We need our own AC servo motor to sell with our 220 V drives. The buyers build routers, packaging machines and feeders, and today they get the motor somewhere else. It's the 1.3 kW size, without a brake: 8.34 N m rated and 24.84 N m peak, 1,500 rpm rated and 3,000 rpm top speed. The drive gives 8.61 A rated and 37.95 A peak. Position feedback has to be absolute, 17 bits, and keep its turn count on the 3.6 V battery in the encoder cable. Plan on 20,000 a year. I'd like parts and labour under 140 euros each. Tooling is fine if that volume pays for it.

It has to drop into existing machines. That means a 130 mm square flange, a 110 h7 spigot 4 mm high, and four M8 socket-head screws on a 145 mm circle, put in from behind the flange. The shaft is 22 h6, stands out 55 mm from the mounting face, and has an 8 mm key 40 mm long and an M6 thread in its end. Belts pull 686 N sideways, 31 mm out from the face, and there can be 196 N along the shaft either way. Our cables stay as they are: a four-contact MIL-DTL-5015 size 18 plug for power and earth, and a seven-way M15 plug for the encoder. Both come in from the top.

Behind the mounting face we have 155 mm, and nothing on the motor, plugs aside, may stand more than 125 mm from the shaft's centre line. Keep it under 7.5 kg, because one person fits it at arm's length. Keep the rotor's inertia under 14 kg cm², since these axes start and stop all day. It gets splashed and hosed, so IP67, in air up to 40 °C and with no fan.

# The design

**What the brief comes down to**

Rated power is 8.34 N m × 157 rad/s = 1,310 W. Four things are tight: torque without a fan, body length, inertia, and belt pull. Lengths below run from the mounting face, positive to the rear.

**Torque inside 155 mm**

1. *Ten poles, twelve slots, one coil per tooth.* The bobbins stand only 10 mm beyond the iron at each end. A winding spread over several slots, with heads of about 25 mm, would add 30 mm and make the body about 170 mm long.

2. *A 76 mm rotor, 49 mm of iron.* Rated torque gives a shear at the 78 mm bore of 8.34 / (2π × 0.039² × 0.049) = 18 kPa, reasonable without a fan. With 46 mm the warm motor would give only 8.1 N m, 3% short. Two more turns per coil would mend that too, but the wire's end would have to get out past them, and the body has length to spare. A 90 mm rotor could be shorter, but at equal torque inertia grows with diameter squared: 13 × (90/76)² = 18 kg cm², over the limit.

3. *A split stator.* A star of twelve teeth takes wound bobbins from outside, then a yoke ring closes it. A one-piece stator needs open slots and a needle winder working inside the bore. The price is a 0.6 mm iron bridge under each slot, which leaks some flux. The yoke is 0.06 mm tight across the tooth ends and goes on at 180 °C.

4. *34 turns of 1.2 mm wire per coil, four coils in series per phase.* This should give about 67 V per 1,000 rpm between lines when cold, so 201 V at 3,000 rpm, under the drive's 220 V. A phase has 4 × 5.1 m of wire, 0.31 Ω cold and about 0.45 Ω at 130 °C. Copper loss is 3 × 8.61² × 0.45 = 100 W. I estimate the winding at 130 °C, so the insulation is class F, 155 °C.

5. *Twenty surface magnets in two rows, 3° apart.* Ten poles and twelve slots cog 60 times a turn, every 6°, so half a period between rows cancels the main ripple. At 3,000 rpm a magnet pulls 0.0165 × 0.0355 × 314² = 58 N on its glue. Two 0.4 mm stainless sleeves back up the glue and leave a 0.5 mm running gap.

**Belt pull and a steady encoder gap**

6. *A 6206 in front, a 6204 behind.* Their centres are at 14.5 and 92 mm. The front one carries 686 × 123 / 77.5 = 1,089 N, the rear one 403 N. With a rating of about 19.5 kN, the front bearing lasts (19.5/1.089)³ = 5,700 million turns, or 64,000 h at 1,500 rpm. In both bearings the grease ages sooner when warm, and its life has yet to be worked out.

7. *The rear bearing is fixed, the front one floats.* The encoder sits at the rear, so heat growth goes forward, away from its gap. A circlip holds the rear inner ring and a screwed plate clamps the outer ring. A 100 N wave washer loads the front ring.

8. *Shaft in C45.* At the 21.6 mm relief groove by the hub's shoulder, 686 N × 24 mm gives about 17 MPa in bending, and peak torque adds 13 MPa in shear. The keyway's end sees as much. Tripled for the notches, that is √(51² + 3 × 39²) = 85 MPa, and C45 stands about 250 in fatigue. Alloy steel would only add cost. The seal runs on its own 28 mm hardened track, which the 30 mm front bearing passes without touching.

**Holding the stator in hot aluminium**

9. *Shrink fit, compound and dowel.* The yoke is 122 +0.11/0 and its seat 121.91 H6, so it is 0.065 to 0.20 mm tight. At 70 K warmer, aluminium gains 122 × 9.5×10⁻⁶ × 70 = 0.08 mm on steel, which can use up the smallest fit. Retaining compound and a 4 mm dowel then hold. Peak torque puts 24.84 / 0.059 = 421 N on the dowel, 33 MPa in shear. It meets the keyway's straight side along a line about 2 mm long, so the sheets there dent by a few thousandths of a millimetre.

10. *Gravity-cast housing in A356.* Corner channels clear the M8 heads and leave edges about 13 mm thick beside walls of about 4 mm. The edges take the four M6 tie screws. A pressure die would trap pores there, and milling from solid loses on cost.

**Sensing, water and plugs**

11. *Magnetic encoder.* A disc magnet turns 2.2 mm from the board for the sensor chip, which isn't in the model yet. An optical disc would cost more and fears oil mist. A brass holder keeps the magnet 5 mm from the shaft's steel, and a steel cover behind the board keeps out stray fields.

12. *Short pedestal for the power plug.* It is 21.5 mm high, enough to bend the leads at a 7 mm radius. A 40 mm terminal box under the same receptacle would reach 128 mm, over the limit.

13. *O-rings at every joint, with that joint's screws outside them.* The shaft seal is FKM, because I estimate its track at 99 to 114 °C. Its sprung lip faces outward.

14. *Wiring.* Three 1.5 mm² leads pass through a silicone bush to a ring-shaped connection board and are tied down there. The earth lead ends on the housing's bare plinth. Seven encoder wires run to a plug, with a loop that lets the cap come off.

**How each piece is made at 20,000 a year**

- Housing: gravity die cast, turned from both ends, drilled, painted with machined faces masked.
- Rear shield and pedestal: A380 pressure die castings, hollowed to even walls, then machined and painted.
- Yoke, star and rotor sheets: 0.5 mm M400-50A, stamped and interlocked in the die, 98 of each.
- Bobbins: moulded PPS-GF40, which stands the hot yoke. Encoder cap: moulded PA6-GF30. Carrier: PBT-GF30. Lead bush: silicone.
- Coils: wound enamelled copper. Phase separators and label: die-cut film.
- Shaft: turned, knurled, milled, hardened on the track, ground on the seats.
- Magnet sleeves and magnetic shield: drawn sheet. Bearing clamp: stamped and tapped. Magnet holder: turned brass.
- Connection and encoder boards: FR4.
- Bought: bearings, seal, O-rings, magnets, receptacles, wave washer, circlip, key, dowels, screws, lug, lock washer, ties, harness plug and socket.

**Order of assembly**

1. Slide wound bobbins onto the star, add separators, drop on the hot yoke, solder the connection board, varnish.
2. Fit the rear bearing and clamp to the shield.
3. Press the cores onto the shaft, glue magnets and sleeves, magnetise, balance. Add the front bearing, then the shield and circlip.
4. Press in the stator dowel and lower the stator into the hot housing. The keyway finds the dowel before the tight seat begins.
5. Fit bush, pedestal, earth lug and power receptacle. Solder and tie the phase leads from the open end.
6. Lay in the wave washer. Lower the rotor with its shaft guided in the empty seal seat, tighten the tie screws, press in the seal.
7. Fit holder, magnet, carrier, board and magnetic shield. Plug in the harness, close the cap, add key and label.

For service, four screws free the cap and expose the encoder.

**Check against the brief**

- Flange 130 mm, spigot 110 h7 × 4, M8 holes on 145 mm, key 8 × 40, M6 thread: met.
- Shaft: 22 h6 and 55 mm long, but a shoulder of 25.4 mm and more fills the first 7 mm. Ask the buyer whether any hub sits closer to the face.
- Plugs: sizes met; the cables' pin order is still needed.
- The screw channels take spring washers but not plain M8 washers.
- Length 155 mm: met, 140.5. Reach 125 mm: met, 110 at the power receptacle's rim.
- Mass 7.5 kg: 6.75 kg estimated, to be weighed.
- Inertia 14 kg cm²: met, about 13. Core and shaft give 7.7, magnets 4.2, sleeves and bearing rings 0.9.
- Rated torque: to be tested. Cold, 8.61 A gives √3 × 67 × 8.61 / 104.7 = 9.5 N m. Warm, 46 mm of iron would give an estimated 57 V, so 49 mm gives 57 × 49/46 = 60.7 V, and the same sum comes to 8.65 N m. Whether the 0.31 N m over the target covers the drag of seal, bearings and iron must be measured.
- Peak torque: cold about 28 N m. Warm, if 37.95 A is the crest value, I estimate 24.5 with 46 mm of iron, a 1% miss, and so 24.5 × 49/46 = 26 with 49 mm. To be tested.
- 3,000 rpm: to be tested. At rated current I estimate that the cold motor needs 212 V between lines, which leaves little of the 220 V. Mains 10% low gives 220 × 0.9 = 198 V, so the drive must then weaken the field, or the cold motor stays short of 3,000 rpm. Whether the drives can has yet to be checked. Peak torque is not available at that speed, because the winding's inductance takes the remaining voltage.
- 686 N sideways and 196 N along the shaft: met. With the washer's 100 N added, the rear bearing sees 0.56 × 403 + 1.8 × 296 = 758 N. At a rating of about 12.8 kN that is 4,800 million turns, or 53,000 h at 1,500 rpm.
- 17 bits and turn count: to be tested, once a chip for both is chosen.
- IP67 and 40 °C air: to be tested. Hosing needs a jet test as well, IPX5. The winding has no temperature sensor, so the drive must limit heating.
- 140 euros, and tooling that the volume pays for: not costed. Both need quotes before release. Castings, mouldings, stamped stacks, plain C45 and the magnetic encoder serve it.
- Also to be tested: at the tightest stator fit the housing wall sees up to 0.20/122 × 70,000 = 115 MPa. A356 yields at about 90 as cast and 200 after T6 hardening, which must still be specified.

design.py (build123d, millimetres) builds the pieces and their assembly, and ends with product, the parts list, where each made piece names the folder of its shop programs. Its other words: bodies: what moves as one, the first standing still; joins: how the copies of a body hold; joints: a tree, each at 0 in the pose drawn; flexible: thin and springy; cables: drawn only; order: each copy with the way it comes from, and how far; show: about six seconds of the product at work; stands: false if it is held, hung or bolted down; mounted: what a wall, door or bench holds; in_place: wound, tied or threaded where it sits; carries: the load of its use; yearly: how many are made in a year; spec: the ratings, loads, sizes and flows of such a product; drives: what moves each axis; tools: tool points with their payload; tolerances: datums, sizes and fits that matter, by piece. Part 1 of 2:

FILE: design.py
"""AC servo motor: 130 mm flange, 1.3 kW, 220 V, ten poles in twelve slots, 17-bit magnetic encoder, IP67, no brake.

Pieces on the axis are built with z along the shaft, from the mounting face toward the encoder, and y up.
"""

import math
from functools import cache

from build123d import *


# Frame
FRAME = 130
HALF = FRAME / 2
FLANGE_T = 11
FLANGE_D = 165  # across the cut corners
FLANGE_ROUND = 6
FLANGE_DRAFT = 0.4
HOUSING_L = 92.5
RIB_FRONT, RIB_REAR = 40.2, 39.4  # half the width of a flat
BARREL_FRONT, BARREL_REAR = 65.1, 64.3  # radius of a channel's floor, clear of the head of an M8 bolt, ISO 4762, and its washer, DIN 7980
RIB_ROUND, CHANNEL_ROUND, ROOT_ROUND = 2.5, 4, 0.8
STOCK, POURED_STOCK = 0.5, 1.2  # on faces that are machined: of a pressure die casting, and of the gravity-cast housing
LEAD_IN = 0.5
EDGE_BREAK = 0.3  # on cut edges that a hand meets

# Mounting face: the standard 130 mm servo flange, with a spigot of 110 h7 and four holes for M8
SPIGOT_D, SPIGOT_H = 110, 4
MOUNT_PCD, MOUNT_HOLE = 145, 9
JACK_PCD, JACK_ANGLE, JACK_THREAD = 150, 126.5, 5

# Inside of the housing
SEAL_D, SEAL_OD, SEAL_W = 28, 40, 7  # the front bearing passes over the seal's track without touching it
SEAL_FLOOR = SEAL_W - SPIGOT_H + 0.3
THROAT_D = 36
FRONT_BEARING = (30, 40.3, 62, 16, 9.53)  # 6206: bore, over the inner ring, outside, width, ball
FRONT_BEARING_Z = 6.5
FRONT_BEARING_END = FRONT_BEARING_Z + FRONT_BEARING[3]
FRONT_HUB_R, FRONT_HUB_END = 35.5, 22
WAVE_OD, WAVE_ID, WAVE_T, WAVE_H, WAVE_SQUEEZE = 61.5, 52, 0.6, 2, 0.3  # free, it stands 4.2 high; drawn 0.3 into the bearing
WAVE_Z = FRONT_BEARING_Z - WAVE_H
FRONT_WALL = 5
FRONT_RIBS, FRONT_RIB_T, FRONT_RIB_TOP = 8, 4, 11
SEAT_PLAY = 0.02  # an outer ring in its H7 seat
SHRINK_FIT = 0.09  # most of it goes when the housing is hot; retaining compound and the stator dowel then hold
LOCK_D, LOCK_L, LOCK_X, LOCK_Z = 4, 12, -10.5, 70.5  # the stator dowel, flush with the plinth; the yoke's keyway slides along its tip
SEAT_END = LOCK_Z + 1.5  # the yoke finds the dowel before it enters the tight seat
CAST_BORE, ENTRY_D = 116, 122.4
REGISTER_D, REGISTER_L = 123, 5
SHIELD_REGISTER = REGISTER_D - 0.04

# Tie screws and dowel
TIE_PCD, TIE_ANGLE, TIE_THREAD, TIE_HOLE = 137, 60, 6, 6.6
TIE_L, TIE_DEPTH = 20, 14.5
DOWEL_D, DOWEL_L, DOWEL_ANGLE, DOWEL_DEPTH = 3, 10, 120, 6

# Rear shield
SHIELD_FACE = 100
SHIELD_DRAFT, SHIELD_ROUND, SEAM = 0.25, 1.2, 0.3
BOSS_D, BOSS_FACE = 103.5, 102.3
STEP_D, STEP_FACE = 81.4, 103.3
SHIELD_WALL = 4.5
PILOT_D, PILOT_FACE, PILOT_WALL = 61.4, 107, 2.5
REAR_BEARING = (20, 28.6, 47, 14, 7.94)  # 6204
REAR_BEARING_Z = 85
REAR_BEARING_END = REAR_BEARING_Z + REAR_BEARING[3]
REAR_HUB_R, REAR_HUB_Z = 31, REAR_BEARING_Z + 0.25  # the outer ring stands proud, so that the clamp presses on it
SHIELD_BORE = 40
CORD = 1.5  # of all O-rings
GROOVE_W, GROOVE_DEPTH = 2.1, 1.2
FACE_GROOVE = 1.15  # its depth under the pedestal and the receptacles
REGISTER_RING_D, REGISTER_RING_Z = 120, HOUSING_L - 2.2
CLAMP_OD, CLAMP_T, CLAMP_PCD, CLAMP_ANGLE, CLAMP_SCREW_L, CLAMP_SCREW_Z = 76, 3, 53.6, 30, 20, 102
CLAMP_PEG_D, CLAMP_PEG_H, CLAMP_PEG_PLAY, CLAMP_PEG_PCD = 3, 1.5, 0.2, 55
CAP_TAP_DEPTH, ENCODER_TAP_DEPTH = 6.8, 5.4
M3_HOLE, M3_COUNTERBORE = 3.4, 6

# Pedestal and power receptacle (MIL-DTL-5015, shell 18, four contacts of size 12)
POWER_Z = 69.2
PEDESTAL_FOOT, PEDESTAL_TOP, PEDESTAL_H, PEDESTAL_ROUND = 37, 35.4, 21.5, 2.5
PEDESTAL_CLEAR = 0.3  # under its foot, so that it bears on the plinth
PEDESTAL_BORE, PEDESTAL_LEDGE, POWER_RING_D = 26.4, 34, 28
PLINTH, PLINTH_H, PLINTH_ROUND, PLINTH_PLAY, PLINTH_DRAFT = 33.6, 5, 3, 0.9, 2
PLINTH_Y = HALF + PLINTH_H
WINDOW_D, WINDOW_Z = 15, 73.8
BUSH_WALL, BUSH_FIT, BUSH_L, BUSH_FLANGE_D, BUSH_FLANGE_T = 1.2, 0.2, 8.6, 17, 1  # lines the window
EARTH_X, EARTH_Z, EARTH_THREAD, EARTH_SCREW_L = -6.5, 63, 4, 8  # on the plinth
POWER_Y = HALF + PEDESTAL_H
POWER_FLANGE, POWER_FLANGE_T, POWER_HOLES = 34.4, 3.7, 27
POWER_THREAD, POWER_PITCH, POWER_H = 28.6, 1.41, 22.8  # 1 1/8-18 UNEF
POWER_BORE, POWER_TAIL_D, POWER_TAIL, POWER_FACE = 23.6, 25.4, 3.5, 7.5
POWER_PINS, POWER_CUP = 7.2, 7.5  # across the square of contacts; how far they reach under the flange
POWER_SCREW_L, POWER_TAP_DEPTH = 25, 5.8

# Encoder cap and its receptacle
CAP_FLANGE_D, CAP_FLANGE_FACE = 80, 113.3
CAP_ROOT_D, CAP_END_D, CAP_END, CAP_ROUND = 63.2, 60.6, 140.5, 2.5
CAP_WALL, SKIRT_WALL = 2.5, 2
CAP_RING_D = 62
GATE_D = 2
CAP_PCD, CAP_SCREW_L = 73.5, 16
TOWER_W, TOWER_L, TOWER_TOP, TOWER_ROUND = 22, 23, 47.2, 1.5
TOWER_Z = CAP_END - TOWER_L / 2
TOWER_BORE, TOWER_CORES = 15.4, 17  # the way for the harness, and the depth of the screws' holes
SIGNAL_FLANGE, SIGNAL_FLANGE_T, SIGNAL_HOLES = 21.6, 1.6, 16.6
SIGNAL_THREAD, SIGNAL_PITCH, SIGNAL_H = 15.4, 0.75, 8.8
SIGNAL_BORE, SIGNAL_TAIL_D, SIGNAL_TAIL = 12, 15, 6
SIGNAL_PIN_PCD, SIGNAL_CUP = 6.5, 9
SIGNAL_SCREW, SIGNAL_SCREW_L = 2.5, 8

LABEL_L, LABEL_W, LABEL_T, LABEL_CLIP, LABEL_Z = 36, 20, 0.1, 3, 44

# Stator
SLOTS = 12
SLOT_ANGLE = 360 / SLOTS
SHEET, SHEETS = 0.5, 98
INTERLOCK_D, INTERLOCK_PIT, INTERLOCK_PEG, INTERLOCK_FIT = 1.5, 0.3, 0.25, 0.02
STACK = SHEET * SHEETS
STACK_Z = 24
STACK_MID = STACK_Z + STACK / 2
STATOR_OD, STATOR_BORE = 122, 78
TOOTH_W, TOOTH_ROOT, TOOTH_END = 11, 40.6, 56.5
YOKE_FLAT, YOKE_ROUND = 54.5, 4
BRIDGE = 0.6  # of iron under each slot
TOOTH_FIT, TOOTH_PLAY = 0.06, 0.02  # the shrink fit across the teeth's ends; the play at each flank
BOBBIN_PLAY, STACK_PLAY = 0.1, 0.5  # beside a tooth and at its front end
BOBBIN_H = YOKE_FLAT - TOOTH_ROOT - 2 * BOBBIN_PLAY
BOBBIN_WALL, BOBBIN_END, BOBBIN_ROUND = 1, 2.3, 2
BOBBIN_CHEEK, BOBBIN_L, BOBBIN_CHEEK_ROUND = 0.8, 69, 8
BOBBIN_FILLET = 0.5  # where a cheek meets the barrel: under the wire's radius, so that the first layer lies flat
BOBBIN_FLARE = BOBBIN_FILLET + BOBBIN_CHEEK  # the outside of that corner
BLOCK_W, BLOCK_L, BLOCK_H, BLOCK_WALL, BLOCK_GROOVE = 12.4, 4.5, 3, 1.5, 1.25  # the terminal block on a bobbin
BLOCK_PEG_D, BLOCK_PEG_TIP, BLOCK_PEG_L = 2.2, 1.2, 3.8
GUIDE_H, GUIDE_L, GUIDE_TIP = 1.5, 7, 7  # the wedge that leads the yoke onto a tooth
WIRE, ENAMEL, WIRE_PITCH, WIRE_BEND, WIRE_POINT = 1.2, 0.05, 1.31, 1.6, 0.3  # grade 2, at its largest; its ends are stripped and pointed
WOUND = ((4, -4), (-4, 4), (4, -4), (-3, 4), (4, 4))  # 34 turns: each layer's first and last place, in pitches out from the bobbin's middle
HEAD_RISE = 1.5  # from layer to layer at the coil's heads, where the turns cross
END_X, END_Z, END_PROUD = 3.6, BOBBIN_H + 1.7, 0.8  # where a coil's two ends lie in the block, and how far they pass the board
SEPARATOR_T, SEPARATOR_W, SEPARATOR_L, SEPARATOR_R = 0.25, 14, 61, 41.6
BOARD_T = 1.6
RING_OD, RING_ID, RING_Z = 118, 79.5, STACK_MID + BOBBIN_L / 2
RING_NOTCH_W, RING_NOTCH_R, RING_HOLE, RING_PEG_HOLE = 14, 48, 1.5, 2.4
PHASE_PLACES, PHASE_HOLE = ((52, 30), (55.8, 150), (49.4, 150)), 1.9  # U, V and W: radius and angle
LEAD_D, LEAD_BEND = 2.2, 7
STRAP_R, STRAP_SPAN, STRAP_ANGLES, STRAP_HOLE = 51.6, 7.2, (60, 120), 3  # two cable ties hold the leads on the board
STRAP_W, STRAP_T, STRAP_HEAD = 2.5, 1, (5, 4.7, 3.6)

# Rotor
POLES = 10
STAGGER = 3
ROTOR_D, CORE_FLAT, CORE_BORE = 76, 33, 30
MAGNET_W, MAGNET_L, MAGNET_EDGE, MAGNET_RIB = 20, 24.4, 0.5, 0.6
STACKING_PCD, STACKING_HOLE = 48, 5
GLUE, SLEEVE_GLUE = 0.05, 0.1
SLEEVE_T, SLEEVE_L, SLEEVE_BEND, SLEEVE_HOLE = 0.4, 24.5, 1, 62

# Shaft
SHAFT_D, SHAFT_L, SHAFT_SHOULDER = 22, 55, -7
SHOULDER_D, SEAL_CONE, TRACK_END = 25.4, 3, 5.5  # a hub bears on the flat shoulder; behind it a cone leads the seal onto its track
RELIEF, RELIEF_W = 0.4, 1.5
COLLAR_D, NECK_D = 36, 28
JOURNAL_FIT, KNURL_FIT = 0.01, 0.05
SHAFT_END, STUB_D, STUB_L = 102.5, 10, 4
CLIP_T, CLIP_GROOVE_D, CLIP_GROOVE_W = 1.2, 19, 1.3  # DIN 471 for 20
KEY_W, KEY_H, KEY_L, KEY_DEPTH, KEY_Z = 8, 7, 40, 4, -31  # DIN 6885 A
KEYWAY_W, KEYWAY_L = KEY_W - 0.03, KEY_L + 0.2  # P9
END_THREAD, END_THREAD_L = 6, 20
STUB_THREAD_L = 7.5
CENTRES = 7.5, 4  # mouths of the 60 degree centres

# Encoder
HOLDER_D, HOLDER_WEB, HOLDER_L, HOLDER_SCREW_L = 16, 5.8, 11.5, 8
DISC_D, DISC_T = 10, 2.5
CARRIER_H, CARRIER_WALL, CARRIER_PILOT = 9.2, 2, 3
ENCODER_D, ENCODER_PCD, ENCODER_ANGLE, ENCODER_SCREW_L = 54, 46, 90, 16
ENCODER_Z = PILOT_FACE + CARRIER_H
PEG_D, PEG_ANGLE, PEG_R = 2, 270, 19.2
COVER_T, COVER_D, COVER_H, COVER_BEND = 0.6, 33, 3.4, 1.2  # low, so that fingers reach the plug
COVER_Z = ENCODER_Z + BOARD_T
SOCKET_Y, SOCKET_PINS, SOCKET_PITCH, SOCKET_HOLE = 7, 7, 1.5, 0.73  # JST ZH
SOCKET_L, SOCKET_W, SOCKET_H, PLUG_H = 12, 3.5, 4.5, 7

# Limits of the fits, under and over their standard size
FRONT_SEAT_LIMITS, REAR_SEAT_LIMITS = (0, 0.03), (0, 0.025)  # H7
JOURNAL_LIMITS = 0.002, 0.011  # k5
REGISTER_LIMITS = -0.04, 0  # h7
YOKE_LIMITS = 0, 0.11  # its die starts at the low limit and wears toward the high one

BASE = (Align.CENTER, Align.CENTER, Align.MIN)
TOP = (Align.CENTER, Align.CENTER, Align.MAX)


def polar(radius, angle):
    return radius * math.cos(math.radians(angle)), radius * math.sin(math.radians(angle))


def circle_of(pcd, count, first):
    return [polar(pcd / 2, first + 360 * k / count) for k in range(count)]


def square_of(side):
    return [(a * side / 2, b * side / 2) for a, b in ((1, 1), (-1, 1), (-1, -1), (1, -1))]


def repeated(points, count, first=0):
    """The corners of one pitch, turned round the whole circle."""
    return [(*tuple(Vector(*p[:2]).rotate(Axis.Z, first + 360 * k / count))[:2], *p[2:]) for k in range(count) for p in points]


def outline(points, plane=Plane.XY):
    """A sketch through corners (x, y), or (x, y, radius) where they are rounded."""
    with BuildSketch(plane) as sketch:
        with BuildLine():
            Polyline(*[p[:2] for p in points], close=True)
        make_face()
        for radius in sorted({p[2] for p in points if len(p) == 3}):
            corners = [Vector(*p[:2]) for p in points if p[2:] == (radius,)]
            fillet([v for v in sketch.vertices() if any((Vector(v) - c).length < 0.001 for c in corners)], radius)
    return sketch.sketch


def section(points):
    """Half a section through the axis, with corners (radius, z)."""
    return outline(points, Plane.XZ)


def face_at(part, z):
    """A piece's largest flat face at that height."""
    return part.faces().filter_by(Plane.XY).filter_by(lambda f: abs(f.center().Z - z) < 0.01).sort_by(SortBy.AREA)[-1]


def bends(corners):
    """For each rounded corner (x, y, z, radius) of a wire's way: where its arc starts and ends, and the way in and out."""
    for before, corner, after in zip(corners, corners[1:], corners[2:]):
        at = Vector(*corner[:3])
        way_in, way_out = (at - Vector(*before[:3])).normalized(), (Vector(*after[:3]) - at).normalized()
        reach = corner[3] * math.tan(math.radians(way_in.get_angle(way_out)) / 2)
        yield at - way_in * reach, at + way_out * reach, way_in, way_out


MOUNTS = circle_of(MOUNT_PCD, 4, 45)
JACKS = circle_of(JACK_PCD, 2, JACK_ANGLE)
TIES = circle_of(TIE_PCD, 4, TIE_ANGLE)
DOWEL = polar(TIE_PCD / 2, DOWEL_ANGLE)
CLAMP_SCREWS = circle_of(CLAMP_PCD, 3, CLAMP_ANGLE)
CLAMP_PEGS = circle_of(CLAMP_PEG_PCD, 3, CLAMP_ANGLE + 60)
CAP_SCREWS = circle_of(CAP_PCD, 4, 45)
ENCODER_SCREWS = circle_of(ENCODER_PCD, 3, ENCODER_ANGLE)
PEG = polar(PEG_R, PEG_ANGLE)
TEETH = [SLOT_ANGLE * (k + 0.5) for k in range(SLOTS)]
LOCK, WINDOW, EARTH = (LOCK_X, POWER_Z - LOCK_Z), (0, POWER_Z - WINDOW_Z), (EARTH_X, POWER_Z - EARTH_Z)  # on the plinth
PHASE_PADS = [polar(*place) for place in PHASE_PLACES]
STRAP_HOLES = [polar(STRAP_R + side * STRAP_SPAN / 2, angle) for angle in STRAP_ANGLES for side in (-1, 1)]
PLINTH_PLANE = Plane((0, HALF, POWER_Z), x_dir=(1, 0, 0), z_dir=(0, 1, 0))
TOWER_PLANE = Plane((0, TOWER_TOP, TOWER_Z), x_dir=(1, 0, 0), z_dir=(0, 1, 0))


def channel_outline(z, rib, barrel):
    """One corner channel, which clears a mounting bolt. Its mouth runs out past the flats."""
    with BuildSketch(Plane.XY.offset(z)) as sketch:
        side = [(HALF - 0.2, rib), (HALF + 0.4, rib - 5), (HALF + 5, rib - 5)]
        Polygon((rib, rib), *side, (HALF + 5, HALF + 5), *[p[::-1] for p in side[::-1]], align=None)
        Circle(barrel, mode=Mode.SUBTRACT)
        fillet(sketch.vertices().filter_by(lambda v: abs(math.hypot(v.X, v.Y) - barrel) < 0.01), CHANNEL_ROUND)
        fillet(sketch.vertices().filter_by(lambda v: abs(max(v.X, v.Y) - HALF + 0.2) < 0.01), RIB_ROUND)
    return sketch.sketch


def shield_outline(z, inset):
    with BuildSketch(Plane.XY.offset(z)) as sketch:
        Rectangle(FRAME - 2 * inset, 2 * (RIB_REAR - inset))
        Rectangle(2 * (RIB_REAR - inset), FRAME - 2 * inset)
        Circle(BARREL_REAR - inset)
        Rectangle(FRAME - 2 * inset, FRAME - 2 * inset, mode=Mode.INTERSECT)
        fillet(sketch.vertices().filter_by(lambda v: abs(math.hypot(v.X, v.Y) - BARREL_REAR + inset) < 0.01), CHANNEL_ROUND + inset)
        fillet(sketch.vertices().filter_by(lambda v: abs(max(abs(v.X), abs(v.Y)) - HALF + inset) < 0.01), RIB_ROUND - inset)
    return sketch.sketch


@cache
def housing_skin():
    """The outside of the housing as cast: flange, four flats, four channels, spigot and plinth."""
    stock, spigot = POURED_STOCK, SPIGOT_D / 2 + POURED_STOCK
    with BuildPart() as channel:
        loft([channel_outline(FLANGE_T, RIB_FRONT, BARREL_FRONT), channel_outline(HOUSING_L + stock + 0.1, RIB_REAR, BARREL_REAR)], ruled=True)
        fillet(channel.edges().group_by(Axis.Z)[0].filter_by(lambda e: max(e.center().X, e.center().Y) < HALF + 1), ROOT_ROUND)
    with BuildPart() as skin:
        with Locations((0, 0, -stock)):
            Box(FRAME, FRAME, HOUSING_L + 2 * stock, align=BASE)
        with PolarLocations(0, 4):
            add(channel.part, mode=Mode.SUBTRACT)
        with Locations((0, 0, -stock)):
            Cone(FLANGE_D / 2, FLANGE_D / 2 - (HOUSING_L + 2 * stock) * FLANGE_DRAFT / (FLANGE_T + stock), HOUSING_L + 2 * stock, align=BASE, mode=Mode.INTERSECT)
        fillet(skin.edges().filter_by(lambda e: 1 < e.center().Z < FLANGE_T - 1), FLANGE_ROUND)
        revolve(section([(0, -SPIGOT_H - stock), (spigot, -SPIGOT_H - stock), (spigot + 0.25, -stock), (0, -stock)]), Axis.Z)
        with BuildSketch(PLINTH_PLANE):  # locates the pedestal
            RectangleRounded(PLINTH, PLINTH, PLINTH_ROUND)
        extrude(amount=PLINTH_H + stock, taper=PLINTH_DRAFT)
    return skin.part


@cache
def housing_room():
    """What the die's core forms: the stator's room, the ribbed front wall and the bearing's pocket.."""
    stock, seat, floor = POURED_STOCK, FRONT_BEARING[2] / 2, FRONT_WALL - SPIGOT_H
    with BuildPart() as room:
        revolve(section([
            (0, WAVE_Z + stock), (seat - stock - 0.7, WAVE_Z + stock), (seat - stock, FRONT_HUB_END), (FRONT_HUB_R, FRONT_HUB_END, 1.5), (FRONT_HUB_R + 1, floor, 3),
            (SPIGOT_D / 2 - FRONT_WALL - 1, floor, 3), (SPIGOT_D / 2 - 2, FRONT_WALL, 3), (CAST_BORE / 2, FRONT_WALL, 3), (REGISTER_D / 2 - stock, HOUSING_L + stock), (0, HOUSING_L + stock)]), Axis.Z)
        for k in range(FRONT_RIBS):
            with BuildSketch(Plane.YZ.rotated((0, 0, 360 * k / FRONT_RIBS)).offset(FRONT_HUB_R - 1)) as rib:
                Polygon((-FRONT_RIB_T / 2 - 0.6, 0), (FRONT_RIB_T / 2 + 0.6, 0), (FRONT_RIB_T / 2, FRONT_RIB_TOP), (-FRONT_RIB_T / 2, FRONT_RIB_TOP), align=None)
                fillet(rib.vertices().group_by(Axis.Y)[-1], 1.5)
            extrude(amount=STATOR_OD / 2 - FRONT_HUB_R, mode=Mode.SUBTRACT)
    return room.part


def window_core():
    """The window for the leads, under the pedestal.."""
    with BuildPart() as core:
        with BuildSketch(PLINTH_PLANE.offset(PLINTH_H + POURED_STOCK)):
            with Locations(WINDOW):
                Circle(WINDOW_D / 2 - POURED_STOCK)
        extrude(amount=-PLINTH_H - 10, taper=4)
    return core.part


@cache
def housing_casting():
    stock, nose = POURED_STOCK, -SPIGOT_H - POURED_STOCK
    with BuildPart() as casting:
        add(housing_skin())
        add([housing_room(), window_core()], mode=Mode.SUBTRACT)
        revolve(section([(0, nose), (THROAT_D / 2 - stock, nose), (THROAT_D / 2 - stock - 0.6, WAVE_Z + stock), (0, WAVE_Z + stock)]), Axis.Z, mode=Mode.SUBTRACT)
    return casting.part


def drilled(thread, pitch, depth, plane, spots):
    """Blind tapped holes below a plane: the thread at its major diameter, then the tap drill with its point."""
    core, run_out = (thread - pitch) / 2, 1.6 * pitch
    with BuildPart() as hole:
        revolve(section([(0, 0), (thread / 2, 0), (thread / 2, -depth), (core, -depth), (core, -depth - run_out), (0, -depth - run_out - core * math.tan(math.radians(20)))]), Axis.Z)
    return [plane * Pos(x, y) * hole.part for x, y in spots]


STATOR_SEAT = [
    ((STATOR_OD - SHRINK_FIT) / 2, STACK_Z), ((STATOR_OD - SHRINK_FIT) / 2, SEAT_END), (ENTRY_D / 2, SEAT_END + 1), (ENTRY_D / 2, HOUSING_L - REGISTER_L - 1.5),
    (REGISTER_D / 2, HOUSING_L - REGISTER_L - 0.5), (REGISTER_D / 2, HOUSING_L - 1), (REGISTER_D / 2 + 0.4, HOUSING_L)]


def make_housing():
    spigot, seal, seat = SPIGOT_D / 2, SEAL_OD / 2, (FRONT_BEARING[2] + SEAT_PLAY) / 2
    with BuildPart() as housing:
        add(housing_casting())
        # Mounting face, spigot and the seal's seat
        revolve(section([
            (0, -2 * SPIGOT_H), (FLANGE_D, -2 * SPIGOT_H), (FLANGE_D, 0), (spigot, 0, 0.4), (spigot, LEAD_IN - SPIGOT_H), (spigot - LEAD_IN, -SPIGOT_H), (seal + 0.4, -SPIGOT_H),
            (seal, 1 - SPIGOT_H), (seal, SEAL_FLOOR), (THROAT_D / 2, SEAL_FLOOR), (THROAT_D / 2, FRONT_BEARING_Z), (0, FRONT_BEARING_Z)]), Axis.Z, mode=Mode.SUBTRACT)
        # Seats of the bearing, the stator and the rear shield
        revolve(section([
            (0, WAVE_Z), (seat, WAVE_Z), (seat, FRONT_HUB_END - LEAD_IN), (seat + 2 * LEAD_IN, FRONT_HUB_END + LEAD_IN), (seat + 2 * LEAD_IN, STACK_Z), *STATOR_SEAT,
            (FLANGE_D, HOUSING_L), (FLANGE_D, SHIELD_FACE), (0, SHIELD_FACE)]), Axis.Z, mode=Mode.SUBTRACT)
        with Locations(*MOUNTS):
            Cylinder(MOUNT_HOLE / 2, FLANGE_T + 0.1, align=BASE, mode=Mode.SUBTRACT)
        with Locations(*JACKS):
            Cylinder(JACK_THREAD / 2, FLANGE_T + 0.1, align=BASE, mode=Mode.SUBTRACT)
        # Broken edges: the rim and the holes of the mounting face, the mounting holes under the bolts' heads, and the seam
        chamfer(face_at(housing, 0).edges().filter_by(lambda e: (e @ 0).length > spigot + 1), EDGE_BREAK)
        chamfer(housing.edges().filter_by_position(Axis.Z, FLANGE_T - 0.01, FLANGE_T + 0.01).filter_by(lambda e: e.is_closed and abs(e.radius - MOUNT_HOLE / 2) < 0.01), EDGE_BREAK)
        chamfer(face_at(housing, HOUSING_L).outer_wire().edges(), SEAM)
        add(drilled(TIE_THREAD, 1, TIE_DEPTH, Plane.XY.offset(HOUSING_L), TIES), mode=Mode.SUBTRACT)
        with Locations((*DOWEL, HOUSING_L)):
            Cylinder(DOWEL_D / 2 - 0.005, DOWEL_DEPTH, align=TOP, mode=Mode.SUBTRACT)
            Cylinder(DOWEL_D / 2 - 0.1, DOWEL_DEPTH + 0.6, align=TOP, mode=Mode.SUBTRACT)
        with Locations(PLINTH_PLANE.offset(PLINTH_H)):
            Box(PLINTH, PLINTH, 2 * POURED_STOCK, align=BASE, mode=Mode.SUBTRACT)
            with Locations(LOCK):
                Cylinder(LOCK_D / 2 - 0.005, LOCK_L, align=TOP, mode=Mode.SUBTRACT)
            with Locations(WINDOW):
                Cylinder(WINDOW_D / 2, LOCK_L, align=TOP, mode=Mode.SUBTRACT)
            with Locations(EARTH):
                Cylinder(EARTH_THREAD / 2, LOCK_L, align=TOP, mode=Mode.SUBTRACT)
        add(drilled(3, 0.5, POWER_TAP_DEPTH, PLINTH_PLANE.offset(PLINTH_H), square_of(POWER_HOLES)), mode=Mode.SUBTRACT)
    return housing.part


@cache
def shield_casting():
    boss, step, pilot, seat = BOSS_D / 2, STEP_D / 2, PILOT_D / 2, REAR_BEARING[2] / 2
    lip, inside = HOUSING_L - REGISTER_L, SHIELD_FACE - SHIELD_WALL
    with BuildPart() as casting:
        loft([shield_outline(HOUSING_L - STOCK, 0), shield_outline(SHIELD_FACE, SHIELD_DRAFT)], ruled=True)
        fillet(casting.edges().group_by(Axis.Z)[-1], SHIELD_ROUND)
        # Round boss, the step that carries the cap, and the cap's pilot
        revolve(section([
            (0, inside), (boss + 5, inside), (boss + 5, SHIELD_FACE), (boss + 0.8, SHIELD_FACE, 2.4), (boss - 0.8, BOSS_FACE, 2.4), (step + 0.1, BOSS_FACE, 1), (step - 0.1, STEP_FACE + STOCK),
            (pilot + STOCK + 0.1, STEP_FACE + STOCK), (pilot + STOCK - 0.1, PILOT_FACE + STOCK), (0, PILOT_FACE + STOCK)]), Axis.Z)
        # Register, hollow and bearing hub
        revolve(section([(0, lip - STOCK), (REGISTER_D / 2 + 0.3, lip - STOCK), (REGISTER_D / 2 + 0.6, HOUSING_L), (0, HOUSING_L)]), Axis.Z)
        revolve(section([(0, REAR_HUB_Z - STOCK), (REAR_HUB_R, REAR_HUB_Z - STOCK), (REAR_HUB_R, HOUSING_L), (0, HOUSING_L)]), Axis.Z)
        with BuildPart(mode=Mode.SUBTRACT):
            revolve(section([
                (REAR_HUB_R - 0.7, REAR_HUB_Z - STOCK), (REGISTER_D / 2 - 3, REAR_HUB_Z - STOCK), (REGISTER_D / 2 - 3.7, inside, 1.5), (boss - 3, inside, 2), (boss - 5, BOSS_FACE - SHIELD_WALL, 2),
                (REAR_HUB_R, BOSS_FACE - SHIELD_WALL, 1.5)]), Axis.Z)
            with BuildSketch(Plane.XY.offset(SHIELD_FACE)):  # ribs that take the cap's screws
                with PolarLocations(CAP_PCD / 2 - 4, 4, 45):
                    SlotCenterToCenter(8, 7.6)
            extrude(amount=-6.5, taper=4, mode=Mode.SUBTRACT)
        revolve(section([
            (0, REAR_HUB_Z - STOCK), (seat - 0.3, REAR_HUB_Z - STOCK), (seat - 1, REAR_BEARING_END - STOCK), (SHIELD_BORE / 2 - 0.9, REAR_BEARING_END - STOCK),
            (SHIELD_BORE / 2 - 0.3, PILOT_FACE + STOCK), (0, PILOT_FACE + STOCK)]), Axis.Z, mode=Mode.SUBTRACT)
        with BuildSketch(Plane.XY.offset(PILOT_FACE + STOCK)) as pockets:  # between the screws' bosses
            Circle(pilot - PILOT_WALL)
            Circle(SHIELD_BORE / 2 + PILOT_WALL, mode=Mode.SUBTRACT)
            with Locations(*CLAMP_SCREWS):
                Circle(M3_COUNTERBORE / 2 + 2, mode=Mode.SUBTRACT)
            with PolarLocations(ENCODER_PCD / 2, 3, ENCODER_ANGLE):
                Rectangle(pilot, 6, mode=Mode.SUBTRACT)
            fillet(pockets.vertices(), 1.2)
        extrude(amount=CLAMP_SCREW_Z - PILOT_FACE - 2 * STOCK, taper=4, mode=Mode.SUBTRACT)
        with Locations(*[(x, y, PILOT_FACE + STOCK) for x, y in CLAMP_SCREWS]):
            Cone(M3_COUNTERBORE / 2 - 0.7, M3_COUNTERBORE / 2 - 0.3, PILOT_FACE - CLAMP_SCREW_Z, align=TOP, mode=Mode.SUBTRACT)
    return casting.part


STEP_EDGE = [(STEP_D / 2 - EDGE_BREAK, STEP_FACE), (STEP_D / 2 + EDGE_BREAK, STEP_FACE - 2 * EDGE_BREAK)]


def make_rear_shield():
    register, seat, bore, pilot, lip = SHIELD_REGISTER / 2, (REAR_BEARING[2] + SEAT_PLAY) / 2, SHIELD_BORE / 2, PILOT_D / 2, HOUSING_L - REGISTER_L
    groove = REGISTER_RING_Z - GROOVE_W / 2, REGISTER_RING_Z + GROOVE_W / 2
    with BuildPart() as shield:
        add(shield_casting())
        # Joint face, register with its O-ring groove, and the bearing's seat
        revolve(section([
            (0, REAR_HUB_Z - 2), (FLANGE_D, REAR_HUB_Z - 2), (FLANGE_D, HOUSING_L), (register, HOUSING_L), (register, groove[1]), (register - GROOVE_DEPTH, groove[1]),
            (register - GROOVE_DEPTH, groove[0]), (register, groove[0]), (register, lip + LEAD_IN), (register - LEAD_IN, lip), (REAR_HUB_R + 2, lip), (REAR_HUB_R + 2, REAR_HUB_Z),
            (seat + LEAD_IN, REAR_HUB_Z), (seat, REAR_HUB_Z + LEAD_IN), (seat, REAR_BEARING_END), (bore, REAR_BEARING_END), (bore, PILOT_FACE), (0, PILOT_FACE)]), Axis.Z, mode=Mode.SUBTRACT)
        # Faces for the encoder and the cap, and the broken edge of the step
        revolve(section([
            (0, PILOT_FACE - LEAD_IN), (bore, PILOT_FACE - LEAD_IN), (bore + LEAD_IN, PILOT_FACE), (pilot - LEAD_IN, PILOT_FACE), (pilot, PILOT_FACE - LEAD_IN), (pilot, STEP_FACE),
            *STEP_EDGE, (BOSS_D / 2, STEP_FACE), (BOSS_D / 2, PILOT_FACE + 2), (0, PILOT_FACE + 2)]), Axis.Z, mode=Mode.SUBTRACT)
        chamfer(face_at(shield, HOUSING_L).outer_wire().edges(), SEAM)
        with Locations(*[(x, y, SHIELD_FACE) for x, y in TIES]):
            Cylinder(TIE_HOLE / 2, SHIELD_FACE - HOUSING_L, align=TOP, mode=Mode.SUBTRACT)
        with Locations((*DOWEL, HOUSING_L)):
            Cylinder(DOWEL_D / 2 + 0.05, DOWEL_L - DOWEL_DEPTH + 0.5, align=BASE, mode=Mode.SUBTRACT)
        with Locations(*[(x, y, PILOT_FACE) for x, y in CLAMP_SCREWS]):
            CounterBoreHole(M3_HOLE / 2, M3_COUNTERBORE / 2, PILOT_FACE - CLAMP_SCREW_Z)
        add(drilled(3, 0.5, ENCODER_TAP_DEPTH, Plane.XY.offset(PILOT_FACE), ENCODER_SCREWS), mode=Mode.SUBTRACT)
        add(drilled(3, 0.5, CAP_TAP_DEPTH, Plane.XY.offset(STEP_FACE), CAP_SCREWS), mode=Mode.SUBTRACT)
        with Locations(*[(x, y, REAR_HUB_Z) for x, y in CLAMP_PEGS]):
            Cylinder((CLAMP_PEG_D + CLAMP_PEG_PLAY) / 2, CLAMP_PEG_H, align=BASE, mode=Mode.SUBTRACT)
    return shield.part


PEDESTAL_PARTING = (PLINTH_H + PEDESTAL_H) / 2  # where the cores of both halves meet


@cache
def pedestal_casting():
    ledge, top = PLINTH_H - STOCK, PEDESTAL_H + STOCK
    with BuildPart() as casting:
        for height, side in ((PEDESTAL_CLEAR, PEDESTAL_FOOT), (top, PEDESTAL_TOP)):
            with BuildSketch(Plane.XY.offset(height)):
                RectangleRounded(side, side, PEDESTAL_ROUND)
        loft(ruled=True)
        fillet(casting.edges().group_by(Axis.Z)[-1], 1.2)
        with BuildSketch():  # fits over the plinth
            RectangleRounded(PLINTH + PLINTH_PLAY, PLINTH + PLINTH_PLAY, PLINTH_ROUND)
        extrude(amount=ledge, taper=PLINTH_DRAFT, mode=Mode.SUBTRACT)
        for spots, mouth, waist in (([(0, 0)], PEDESTAL_BORE / 2, PEDESTAL_BORE / 2 - 0.3), (square_of(POWER_HOLES), M3_HOLE / 2 + 0.15, M3_HOLE / 2 - 0.1)):
            with Locations(*[(x, y, PEDESTAL_PARTING) for x, y in spots]):
                Cone(mouth, waist, PEDESTAL_PARTING - ledge, align=TOP, mode=Mode.SUBTRACT)
                Cone(waist, mouth, top - PEDESTAL_PARTING, align=BASE, mode=Mode.SUBTRACT)
    return casting.part


def make_pedestal():
    """Ledge and top are milled bare. They carry the earth from the plinth to the receptacle's shell, and each has an O-ring's groove"""
    with BuildPart() as pedestal:
        add(pedestal_casting())
        with Locations((0, 0, PEDESTAL_H)):
            Box(PEDESTAL_FOOT, PEDESTAL_FOOT, STOCK, align=BASE, mode=Mode.SUBTRACT)
        with BuildSketch():
            RectangleRounded(PEDESTAL_LEDGE, PEDESTAL_LEDGE, PLINTH_ROUND)
        extrude(amount=PLINTH_H, mode=Mode.SUBTRACT)
        for height in (PLINTH_H, PEDESTAL_H - FACE_GROOVE):
            with BuildSketch(Plane.XY.offset(height)):
                Circle(POWER_RING_D / 2 + GROOVE_W)
                Circle(POWER_RING_D / 2, mode=Mode.SUBTRACT)
            extrude(amount=FACE_GROOVE, mode=Mode.SUBTRACT)
    return pedestal.part


def make_lead_bush():
    """Keeps the leads off the window's edges.."""
    bore, outside, flange = WINDOW_D / 2 - BUSH_WALL, (WINDOW_D + BUSH_FIT) / 2, BUSH_FLANGE_D / 2
    with BuildPart() as bush:
        revolve(section([(bore, -BUSH_L, 0.5), (outside - LEAD_IN, -BUSH_L), (outside, 3 * LEAD_IN - BUSH_L), (outside, 0), (flange, 0), (flange, BUSH_FLANGE_T, 0.5), (bore, BUSH_FLANGE_T, 0.8)]), Axis.Z)
    return bush.part


@cache
def cap_skin():
    """The outside of the cap: flange, cup and tower."""
    flange, root, end = CAP_FLANGE_D / 2, CAP_ROOT_D / 2, CAP_END_D / 2
    with BuildPart() as skin:
        revolve(section([(0, STEP_FACE), (flange + 0.15, STEP_FACE), (flange - 0.1, CAP_FLANGE_FACE, 0.6), (root, CAP_FLANGE_FACE + 0.15, 1.2), (end, CAP_END, CAP_ROUND), (0, CAP_END)]), Axis.Z)
        with BuildPart() as tower:
            for drop, spread in ((0, 0), (TOWER_TOP - end + 5, 0.3)):
                with BuildSketch(TOWER_PLANE.offset(-drop)):
                    with Locations((0, spread / 2)):
                        RectangleRounded(TOWER_W + 2 * spread, TOWER_L + spread, TOWER_ROUND)
            loft(ruled=True)
    return skin.part


@cache
def cap_room():
    """What the mould's core forms: the cup, the pocket in the flange and the O-ring's rebate.."""
    flange, root, end, ring = CAP_FLANGE_D / 2, CAP_ROOT_D / 2, CAP_END_D / 2, PILOT_D / 2 + GROOVE_W
    pilot, land = PILOT_D / 2 + 0.15, ring + 1.2
    with BuildPart() as room:
        revolve(section([(land, STEP_FACE), (flange - SKIRT_WALL + 0.2, STEP_FACE), (flange - SKIRT_WALL, CAP_FLANGE_FACE - CAP_WALL, 0.6), (land + 0.2, CAP_FLANGE_FACE - CAP_WALL, 0.6)]), Axis.Z)
        with Locations(*[(x, y, STEP_FACE) for x, y in CAP_SCREWS]):
            Cone(3.1, 3.3, CAP_FLANGE_FACE - STEP_FACE, align=BASE, mode=Mode.SUBTRACT)
        with Locations((0, 0, STEP_FACE)):
            Cone(ring, ring - 0.03, GROOVE_DEPTH, align=BASE)
        revolve(section([
            (0, STEP_FACE), (pilot + 0.05, STEP_FACE), (pilot - 0.05, CAP_FLANGE_FACE - CAP_WALL - 1.5, 1), (root - CAP_WALL, CAP_FLANGE_FACE - CAP_WALL, 1), (end - CAP_WALL, CAP_END - CAP_WALL, 1), (0, CAP_END - CAP_WALL)]), Axis.Z)
    return room.part


@cache
def tower_room():
    """What the mould's slide forms: the way for the harness, the O-ring's rebate and the screws' pilot holes.."""
    ring = SIGNAL_TAIL_D / 2 + GROOVE_W
    with BuildPart() as room:
        with BuildSketch(TOWER_PLANE):
            Circle(TOWER_BORE / 2)
        extrude(amount=CAP_END_D / 2 - TOWER_TOP - 5, taper=0.6)
        with Locations(TOWER_PLANE):
            Cone(ring - 0.03, ring, FACE_GROOVE, align=TOP)
            with Locations(*square_of(SIGNAL_HOLES)):
                Cone(0.9, 1.05, TOWER_CORES, align=TOP)
    return room.part


def cap_screw_cores():
    with BuildPart() as cores:
        with Locations(*[(x, y, STEP_FACE) for x, y in CAP_SCREWS]):
            Cone(M3_HOLE / 2 + 0.1, M3_HOLE / 2 - 0.05, CAP_FLANGE_FACE - STEP_FACE, align=BASE)
    return cores.solids()


def make_encoder_cap():
    with BuildPart() as cap:
        add(cap_skin())
        add(cap_room(), mode=Mode.SUBTRACT)
        add(tower_room(), mode=Mode.SUBTRACT)
        add(cap_screw_cores(), mode=Mode.SUBTRACT)
        with Locations(*[(x, y, CAP_FLANGE_FACE) for x, y in CAP_SCREWS]):  # flat seats for the heads
            Cone(2.85, 2.9, 1, align=BASE, mode=Mode.SUBTRACT)
        with Locations((0, 0, CAP_END)):  # dimple round the gate
            Cone(1.5, 1.9, 0.4, align=TOP, mode=Mode.SUBTRACT)
            Cone(GATE_D / 2 + 0.1, GATE_D / 2, 0.4, align=TOP)
    return cap.part


def crests(diameter, pitch, start, count):
    """A receptacle's coupling thread as rings"""
    root = diameter / 2 - 0.55 * pitch
    return [p for k in range(count) for p in ((root, start + (k + 0.1) * pitch), (diameter / 2, start + (k + 0.43) * pitch), (diameter / 2, start + (k + 0.57) * pitch), (root, start + (k + 0.9) * pitch))]


def make_power_shell():
    root, bore = POWER_THREAD / 2 - 0.55 * POWER_PITCH, POWER_BORE / 2
    with BuildPart() as shell:
        with BuildSketch():
            RectangleRounded(POWER_FLANGE, POWER_FLANGE, 3)
            with Locations(*square_of(POWER_HOLES)):
                Circle(1.6, mode=Mode.SUBTRACT)
            Circle(bore, mode=Mode.SUBTRACT)
        extrude(amount=POWER_FLANGE_T)
        chamfer(shell.faces().sort_by(Axis.Z)[-1].outer_wire().edges(), 0.3)
        revolve(section([
            (bore, -POWER_TAIL), (POWER_TAIL_D / 2 - LEAD_IN, -POWER_TAIL), (POWER_TAIL_D / 2, LEAD_IN - POWER_TAIL), (POWER_TAIL_D / 2, 0), (root, 0), *crests(POWER_THREAD, POWER_PITCH, POWER_FLANGE_T + 2.4, 10),
            (root - 0.5, POWER_H - 2.2), (root - 0.5, POWER_H - 0.3), (root - 0.8, POWER_H), (bore + 0.3, POWER_H), (bore, POWER_H - 0.3)]), Axis.Z)
        with Locations((0, bore - 0.3, POWER_H - 0.8)):  # polarising key
            Box(2, 1.4, 14, align=TOP)
    return shell.part


def make_power_insert():
    with BuildPart() as insert:
        with BuildSketch(Plane.XY.offset(-POWER_TAIL)):
            Circle(POWER_BORE / 2)
            with Locations(*square_of(POWER_PINS)):
                Circle(2, mode=Mode.SUBTRACT)
        extrude(amount=POWER_TAIL + POWER_FACE)
    return insert.part


def make_power_contact():
    with BuildPart() as contact:
        revolve(section([(0, -POWER_TAIL), (1.3, -POWER_TAIL), (1.3, -POWER_CUP), (2, -POWER_CUP), (2, POWER_FACE), (1.2, POWER_FACE), (1.2, POWER_H - 1.2, 1.1), (0, POWER_H - 1.2)]), Axis.Z)
    return contact.part


SIGNAL_PINS = [*circle_of(SIGNAL_PIN_PCD, 6, 0), (0, 0)]


def make_signal_shell():
    root, bore = SIGNAL_THREAD / 2 - 0.55 * SIGNAL_PITCH, SIGNAL_BORE / 2
    with BuildPart() as shell:
        with BuildSketch():
            RectangleRounded(SIGNAL_FLANGE, SIGNAL_FLANGE, 2.2)
            with Locations(*square_of(SIGNAL_HOLES)):
                Circle(1.35, mode=Mode.SUBTRACT)
            Circle(bore - 0.5, mode=Mode.SUBTRACT)
        extrude(amount=SIGNAL_FLANGE_T)
        revolve(section([
            (bore - 0.5, -SIGNAL_TAIL), (SIGNAL_TAIL_D / 2 - 0.3, -SIGNAL_TAIL), (SIGNAL_TAIL_D / 2, 0.3 - SIGNAL_TAIL), (SIGNAL_TAIL_D / 2, 0), (root, 0), *crests(SIGNAL_THREAD, SIGNAL_PITCH, SIGNAL_FLANGE_T + 1.2, 7),
            (root - 0.5, SIGNAL_H), (bore + 0.2, SIGNAL_H), (bore, SIGNAL_H - 0.2), (bore, SIGNAL_FLANGE_T), (bore - 0.5, SIGNAL_FLANGE_T)]), Axis.Z)
        with Locations((0, bore - 0.2, SIGNAL_H - 1)):  # polarising key
            Box(1.2, 1, 6, align=TOP)
    return shell.part


def make_signal_insert():
    with BuildPart() as insert:
        with BuildSketch(Plane.XY.offset(-SIGNAL_TAIL)):
            Circle(SIGNAL_BORE / 2 - 0.5)
            with Locations(*SIGNAL_PINS):
                Circle(0.8, mode=Mode.SUBTRACT)
        extrude(amount=SIGNAL_TAIL)
    return insert.part


def make_signal_contact():
    with BuildPart() as contact:
        revolve(section([(0, -SIGNAL_TAIL), (0.5, -SIGNAL_TAIL), (0.5, -SIGNAL_CUP), (0.8, -SIGNAL_CUP), (0.8, 0), (0.5, 0), (0.5, 5, 0.4), (0, 5)]), Axis.Z)
    return contact.part


LABEL = [(-LABEL_L / 2, -LABEL_W / 2), (LABEL_L / 2 - LABEL_CLIP, -LABEL_W / 2), (LABEL_L / 2, LABEL_CLIP - LABEL_W / 2), (LABEL_L / 2, LABEL_W / 2), (-LABEL_L / 2, LABEL_W / 2)]


def make_label():
    with BuildPart() as label:
        extrude(outline(LABEL), amount=LABEL_T)
    return label.part


def socket_screw(thread, length):
    """ISO 4762."""
    head, key = {3: (5.5, 2.5), 4: (7, 3), 6: (10, 5)}[thread]
    with BuildPart() as screw:
        tip = 0.1 * thread
        revolve(section([(0, -length), (thread / 2 - tip, -length), (thread / 2, tip - length), (thread / 2, 0), (head / 2, 0), (head / 2, thread - tip), (head / 2 - tip, thread), (0, thread)]), Axis.Z)
        with BuildSketch(Plane.XY.offset(thread)):
            RegularPolygon(key / 2, 6, major_radius=False)
        extrude(amount=-0.55 * thread, mode=Mode.SUBTRACT)
    return screw.part


def pan_screw(thread, length, head, height):
    """Pan head with a cross recess."""
    with BuildPart() as screw:
        tip = 0.1 * thread
        revolve(section([(0, -length), (thread / 2 - tip, -length), (thread / 2, tip - length), (thread / 2, 0), (head / 2, 0), (head / 2, height, height / 2), (0, height)]), Axis.Z)
        with BuildSketch(Plane.XY.offset(height)):
            Rectangle(thread, 0.22 * thread)
            Rectangle(0.22 * thread, thread)
        extrude(amount=-0.6 * height, mode=Mode.SUBTRACT)
    return screw.part


def make_tie_screw():
    return socket_screw(TIE_THREAD, TIE_L)


def make_cap_screw():
    return socket_screw(3, CAP_SCREW_L)


def make_power_screw():
    return pan_screw(3, POWER_SCREW_L, 5.6, 2.4)


def make_signal_screw():
    return pan_screw(SIGNAL_SCREW, SIGNAL_SCREW_L, 4.8, 2.1)


TAN_SLOT = math.tan(math.radians(SLOT_ANGLE / 2))
STAR = repeated([
    (TOOTH_ROOT, -9.4, 0.5), (TOOTH_ROOT, -TOOTH_W / 2, 0.25), (TOOTH_END, -TOOTH_W / 2, 0.3), (TOOTH_END, TOOTH_W / 2, 0.3), (TOOTH_ROOT, TOOTH_W / 2, 0.25), (TOOTH_ROOT, 9.4, 0.5),
    (*polar(STATOR_BORE / 2 + BRIDGE, SLOT_ANGLE / 2 - 0.8), 0.3), (*polar(STATOR_BORE / 2 + BRIDGE, SLOT_ANGLE / 2 + 0.8), 0.3)], SLOTS, TEETH[0])
NOTCH, NOTCH_FLOOR = TOOTH_W / 2 + TOOTH_PLAY, TOOTH_END - TOOTH_FIT / 2
YOKE = repeated([(YOKE_FLAT, -NOTCH, 0.3), (NOTCH_FLOOR, -NOTCH, 0.25), (NOTCH_FLOOR, NOTCH, 0.25), (YOKE_FLAT, NOTCH, 0.3), (YOKE_FLAT, YOKE_FLAT * TAN_SLOT, YOKE_ROUND)], SLOTS, TEETH[0])
LOCK_FLOOR = PLINTH_Y - LOCK_L - 0.2
LOCK_NOTCH = [(LOCK_X + a * (LOCK_D + 0.1) / 2, y, 0.3) for a, y in ((1, LOCK_FLOOR), (1, STATOR_OD / 2 + 0.5), (-1, STATOR_OD / 2 + 0.5), (-1, LOCK_FLOOR))]
POCKET = MAGNET_W / 2 + 0.1
CORE = repeated([(CORE_FLAT + MAGNET_RIB, -POCKET - 0.2, 0.25), (CORE_FLAT, -POCKET), (CORE_FLAT, POCKET), (CORE_FLAT + MAGNET_RIB, POCKET + 0.2, 0.25)], POLES, STAGGER / 2)
STACKING = circle_of(STACKING_PCD, POLES // 2, 0)
STAR_INTERLOCKS = circle_of(TOOTH_ROOT + TOOTH_END, SLOTS, TEETH[0])
YOKE_INTERLOCKS = circle_of(STATOR_OD / 2 + TOOTH_END, SLOTS // 2, TEETH[0])
CORE_INTERLOCKS = circle_of(STACKING_PCD, POLES // 2, 360 / POLES)


def lamination(shape, interlocks):
    """A sheet with half-sheared pegs above and their pits below, by which the die presses it onto the stack."""
    with BuildPart() as sheet:
        extrude(shape, amount=SHEET)
        with Locations(*interlocks):
            Cylinder(INTERLOCK_D / 2, INTERLOCK_PIT, align=BASE, mode=Mode.SUBTRACT)
            with Locations((0, 0, SHEET)):
                Cylinder((INTERLOCK_D + INTERLOCK_FIT) / 2, INTERLOCK_PEG, align=BASE)
    return sheet.part


def make_star_lamination():
    with BuildSketch() as star:
        add(outline(STAR))
        Circle(STATOR_BORE / 2, mode=Mode.SUBTRACT)
    return lamination(star.sketch, STAR_INTERLOCKS)


def make_yoke_lamination():
    with BuildSketch() as yoke:
        Circle(STATOR_OD / 2)
        add([outline(YOKE), outline(LOCK_NOTCH)], mode=Mode.SUBTRACT)
    return lamination(yoke.sketch, YOKE_INTERLOCKS)


def make_rotor_lamination():
    """The poles stand half the stagger off the stacking holes, so the front stack is simply turned over."""
    with BuildSketch() as core:
        add(outline(CORE))
        Circle(CORE_BORE / 2, mode=Mode.SUBTRACT)
        with Locations(*STACKING):
            Circle(STACKING_HOLE / 2, mode=Mode.SUBTRACT)
    return lamination(core.sketch, CORE_INTERLOCKS)


# Bobbin and coil are built with z out along the tooth from its root, and y along the shaft.
BARREL_X, BARREL_Y = TOOTH_W / 2 + BOBBIN_PLAY + BOBBIN_WALL, STACK / 2 + BOBBIN_END
LAID, NESTED = WIRE / 2 + ENAMEL, WIRE_PITCH * math.sin(math.radians(60))
END_Y = BOBBIN_L / 2 + BOARD_T + END_PROUD
QUARTER_HELIX = [(0, 0, 0), (0.2, 0, 0), (0.613, 0.05, 0.74), (0.95, 0.387, 0.26), (1, 0.8, 1), (1, 1, 1)]  # runs smoothly into both straights

def winding():
    """The wire's straights, each as a point on it and its way. Beside the tooth a layer lies in the grooves of the one below; at each head the wire steps half a pitch."""
    sides = [(layer, first + (k if layer % 2 else -k) / 2) for layer, (first, last) in enumerate(WOUND) for k in range(2 * abs(last - first) + 1)]
    sides.append((sides[-1][0] + 0.2, sides[-1][1]))  # the last side rides on the one below it
    straights = []
    for k, (layer, place) in enumerate(sides):
        side = -1 if k % 2 else 1
        straights.append(((side * (BARREL_X + LAID + layer * NESTED), 0, BOBBIN_H / 2 + place * WIRE_PITCH), (0, -side, 0)))
        for next_layer, next_place in sides[k + 1:k + 2]:
            climbs_first = next_layer > layer and next_place != place
            level, across = (next_layer, place) if climbs_first else ((layer + next_layer) / 2, (place + next_place) / 2)
            straights.append(((0, -side * (BARREL_Y + LAID + level * HEAD_RISE), BOBBIN_H / 2 + across * WIRE_PITCH), (-side, 0, 0)))
    # Both ends pass a slot in the outer cheek, cross to the terminal block and run along its grooves
    cheek = (0, BARREL_Y, END_Z), (1, 0, 0)
    first = [((END_X, END_Y, END_Z), (0, -1, 0)), cheek, ((straights[0][0][0], BARREL_Y, 0), (0, 0, -1))]
    last = [((straights[-1][0][0], BARREL_Y, 0), (0, 0, 1)), cheek, ((-END_X, END_Y, END_Z), (0, 1, 0))]
    return [(Vector(point), Vector(way)) for point, way in first + straights + last]


WINDING = winding()


def coil_bends():
    """For each quarter bend of the wire: its start, its ways in and out, its radius, and its step aside."""
    for k, ((before, way_in), (after, way_out)) in enumerate(zip(WINDING, WINDING[1:])):
        radius = BOBBIN_ROUND + LAID if 3 <= k < len(WINDING) - 4 else WIRE_BEND
        reach, axis = after - before, way_in.cross(way_out)
        yield before + way_in * (reach.dot(way_in) - radius), way_in, way_out, radius, axis * reach.dot(axis)


def on_tooth(angle):
    """The place of a bobbin or coil."""
    way = Vector(*polar(1, angle))
    return Plane(way * TOOTH_ROOT + Vector(0, 0, STACK_MID), x_dir=(-way.Y, way.X, 0), z_dir=way).location


COIL_STARTS, COIL_FINISHES, BOBBIN_PEGS = ([tuple((on_tooth(angle) * Pos(x, 0, END_Z)).position)[:2] for angle in TEETH] for x in (END_X, -END_X, 0))


def make_coil():
    """The enamel is drawn thin, so that turns which press on each other stay apart"""
    (reached, heading), (finish, _) = WINDING[0], WINDING[-1]
    with BuildPart() as coil:
        with BuildSketch(Plane(reached, z_dir=heading)):
            Circle(WIRE / 2 + ENAMEL / 4)
        with BuildLine() as way:
            for start, way_in, way_out, radius, step in coil_bends():
                Line(reached, start)
                reached = Bezier(*[start + (way_in * on + way_out * off) * radius + step * aside for on, off, aside in QUARTER_HELIX]) @ 1
            Line(reached, finish)
        sweep(path=way.wire())
        chamfer(coil.faces().filter_by(GeomType.PLANE).edges(), WIRE_POINT)
    return coil.part


def tooth_room():
    """Its long sides flare into both cheeks. It is narrowest where the outer flare begins, and has draft from there inward."""
    side, draft, waist = TOOTH_W / 2 + BOBBIN_PLAY, 0.12, BOBBIN_H - BOBBIN_FLARE
    flank = [(TOOTH_W, -1), (TOOTH_W, 0), (side + draft, 0, BOBBIN_FLARE), (side, BOBBIN_H, BOBBIN_FLARE), (TOOTH_W, BOBBIN_H), (TOOTH_W, BOBBIN_H + 1)]
    with BuildPart() as room:
        for height, spread in ((0, draft), (waist, 0), (BOBBIN_H, 0)):
            with BuildSketch(Plane.XY.offset(height)):
                with Locations((0, -STACK_PLAY / 2)):
                    Rectangle(2 * TOOTH_W, STACK + STACK_PLAY + 2 * spread)
        loft(ruled=True)
        extrude(outline([*flank, *[(-x, *rest) for x, *rest in flank[::-1]]], Plane.XZ), amount=BOBBIN_L, both=True, mode=Mode.INTERSECT)
    return room.part


def make_bobbin():
    edge = SEPARATOR_T / 2 / math.cos(math.radians(SLOT_ANGLE / 2)) + BOBBIN_PLAY
    inner, outer = TOOTH_ROOT * TAN_SLOT - edge, (TOOTH_ROOT + BOBBIN_H) * TAN_SLOT - edge
    with BuildPart() as bobbin:
        for height, half in ((0, inner), (BOBBIN_CHEEK + 0.2, inner), (BOBBIN_H, outer)):
            with BuildSketch(Plane.XY.offset(height)):
                RectangleRounded(2 * half, BOBBIN_L, BOBBIN_CHEEK_ROUND)
        loft(ruled=True)
        with BuildPart(mode=Mode.SUBTRACT) as room:  # the winding's room, open to both sides
            low, high = BOBBIN_CHEEK, BOBBIN_H - BOBBIN_CHEEK
            extrude(outline([(0, low + 0.15), (outer, low + 0.01), (outer, high - 0.01), (0, high - 0.15), (-outer, high - 0.01), (-outer, low + 0.01)], Plane.XZ), amount=BOBBIN_L, both=True)
            with BuildSketch():
                RectangleRounded(2 * BARREL_X, 2 * BARREL_Y, BOBBIN_ROUND)
            extrude(amount=BOBBIN_H, mode=Mode.SUBTRACT)
            barrel = room.edges().filter_by(lambda e: abs(e.center().X) < BARREL_X + 0.01 and abs(e.center().Y) < BARREL_Y + 0.01)
            fillet(barrel.filter_by(Axis.Z, reverse=True), BOBBIN_FILLET)
        add(tooth_room(), mode=Mode.SUBTRACT)
        with Locations(*[(side * (BARREL_X + outer / 2), BARREL_Y - WIRE_BEND, BOBBIN_H) for side in (1, -1)]):  # slots for the coil's ends
            Box(outer, WIRE_BEND + LAID + 0.15, 2 * BOBBIN_CHEEK, align=(Align.CENTER, Align.MIN, Align.MAX), mode=Mode.SUBTRACT)
        # The terminal block: the yoke stops on its front face, its grooves grip the coil's ends, and its peg finds the board before they do
        middle, length = 2 * END_X - BLOCK_GROOVE, (BOBBIN_L - STACK) / 2
        with BuildSketch(Plane.XY.offset(BOBBIN_H)):
            with Locations((0, BOBBIN_L / 2 - BLOCK_L / 2)):
                Rectangle(BLOCK_W, BLOCK_L)
            with Locations((0, BOBBIN_L / 2 - length / 2)):
                Rectangle(middle, length)
                Rectangle(middle - 2 * BLOCK_WALL, length - 2 * BLOCK_WALL, mode=Mode.SUBTRACT)
        extrude(amount=BLOCK_H)
        with Locations(*[(side * END_X, BOBBIN_L / 2, END_Z - LAID) for side in (1, -1)]):
            Box(BLOCK_GROOVE, BLOCK_L, BLOCK_H, align=(Align.CENTER, Align.MAX, Align.MIN), mode=Mode.SUBTRACT)
        peg = [(0, 0), (BLOCK_PEG_D / 2, 0), (BLOCK_PEG_D / 2, BOARD_T + END_PROUD), (BLOCK_PEG_TIP / 2, BLOCK_PEG_L), (0, BLOCK_PEG_L)]
        revolve(outline(peg, Plane((0, BOBBIN_L / 2, END_Z))), Axis((0, 0, END_Z), (0, 1, 0)))
        root, flank = -STACK / 2 - STACK_PLAY, TOOTH_W / 2 - 0.05
        guide = [(flank, root), (flank, root - 1.5), (GUIDE_TIP / 2, root - GUIDE_L)]
        extrude(outline([*guide, *[(-x, y) for x, y in guide[::-1]]], Plane.XY.offset(BOBBIN_H)), amount=GUIDE_H, dir=(0, 0, 1))
    return bobbin.part


SEPARATOR = [(0, -SEPARATOR_L / 2, 1), (SEPARATOR_W, -SEPARATOR_L / 2, 1), (SEPARATOR_W, SEPARATOR_L / 2, 1), (0, SEPARATOR_L / 2, 1)]


def make_phase_separator():
    with BuildPart() as separator:
        extrude(outline(SEPARATOR), amount=SEPARATOR_T)
    return separator.part


def make_connection_board():
    with BuildPart() as board:
        with BuildSketch():
            Circle(RING_OD / 2)
            Circle(RING_ID / 2, mode=Mode.SUBTRACT)
            with Locations((0, RING_NOTCH_R)):  # lets the leads through to the window
                RectangleRounded(RING_NOTCH_W, RING_OD / 2, 2, align=(Align.CENTER, Align.MIN), mode=Mode.SUBTRACT)
        extrude(amount=BOARD_T)
        with Locations(*COIL_STARTS, *COIL_FINISHES):
            Hole(RING_HOLE / 2)
        with Locations(*PHASE_PADS):
            Hole(PHASE_HOLE / 2)
        with Locations(*BOBBIN_PEGS):
            Hole(RING_PEG_HOLE / 2)
        with Locations(*STRAP_HOLES):
            Hole(STRAP_HOLE / 2)
    return board.part
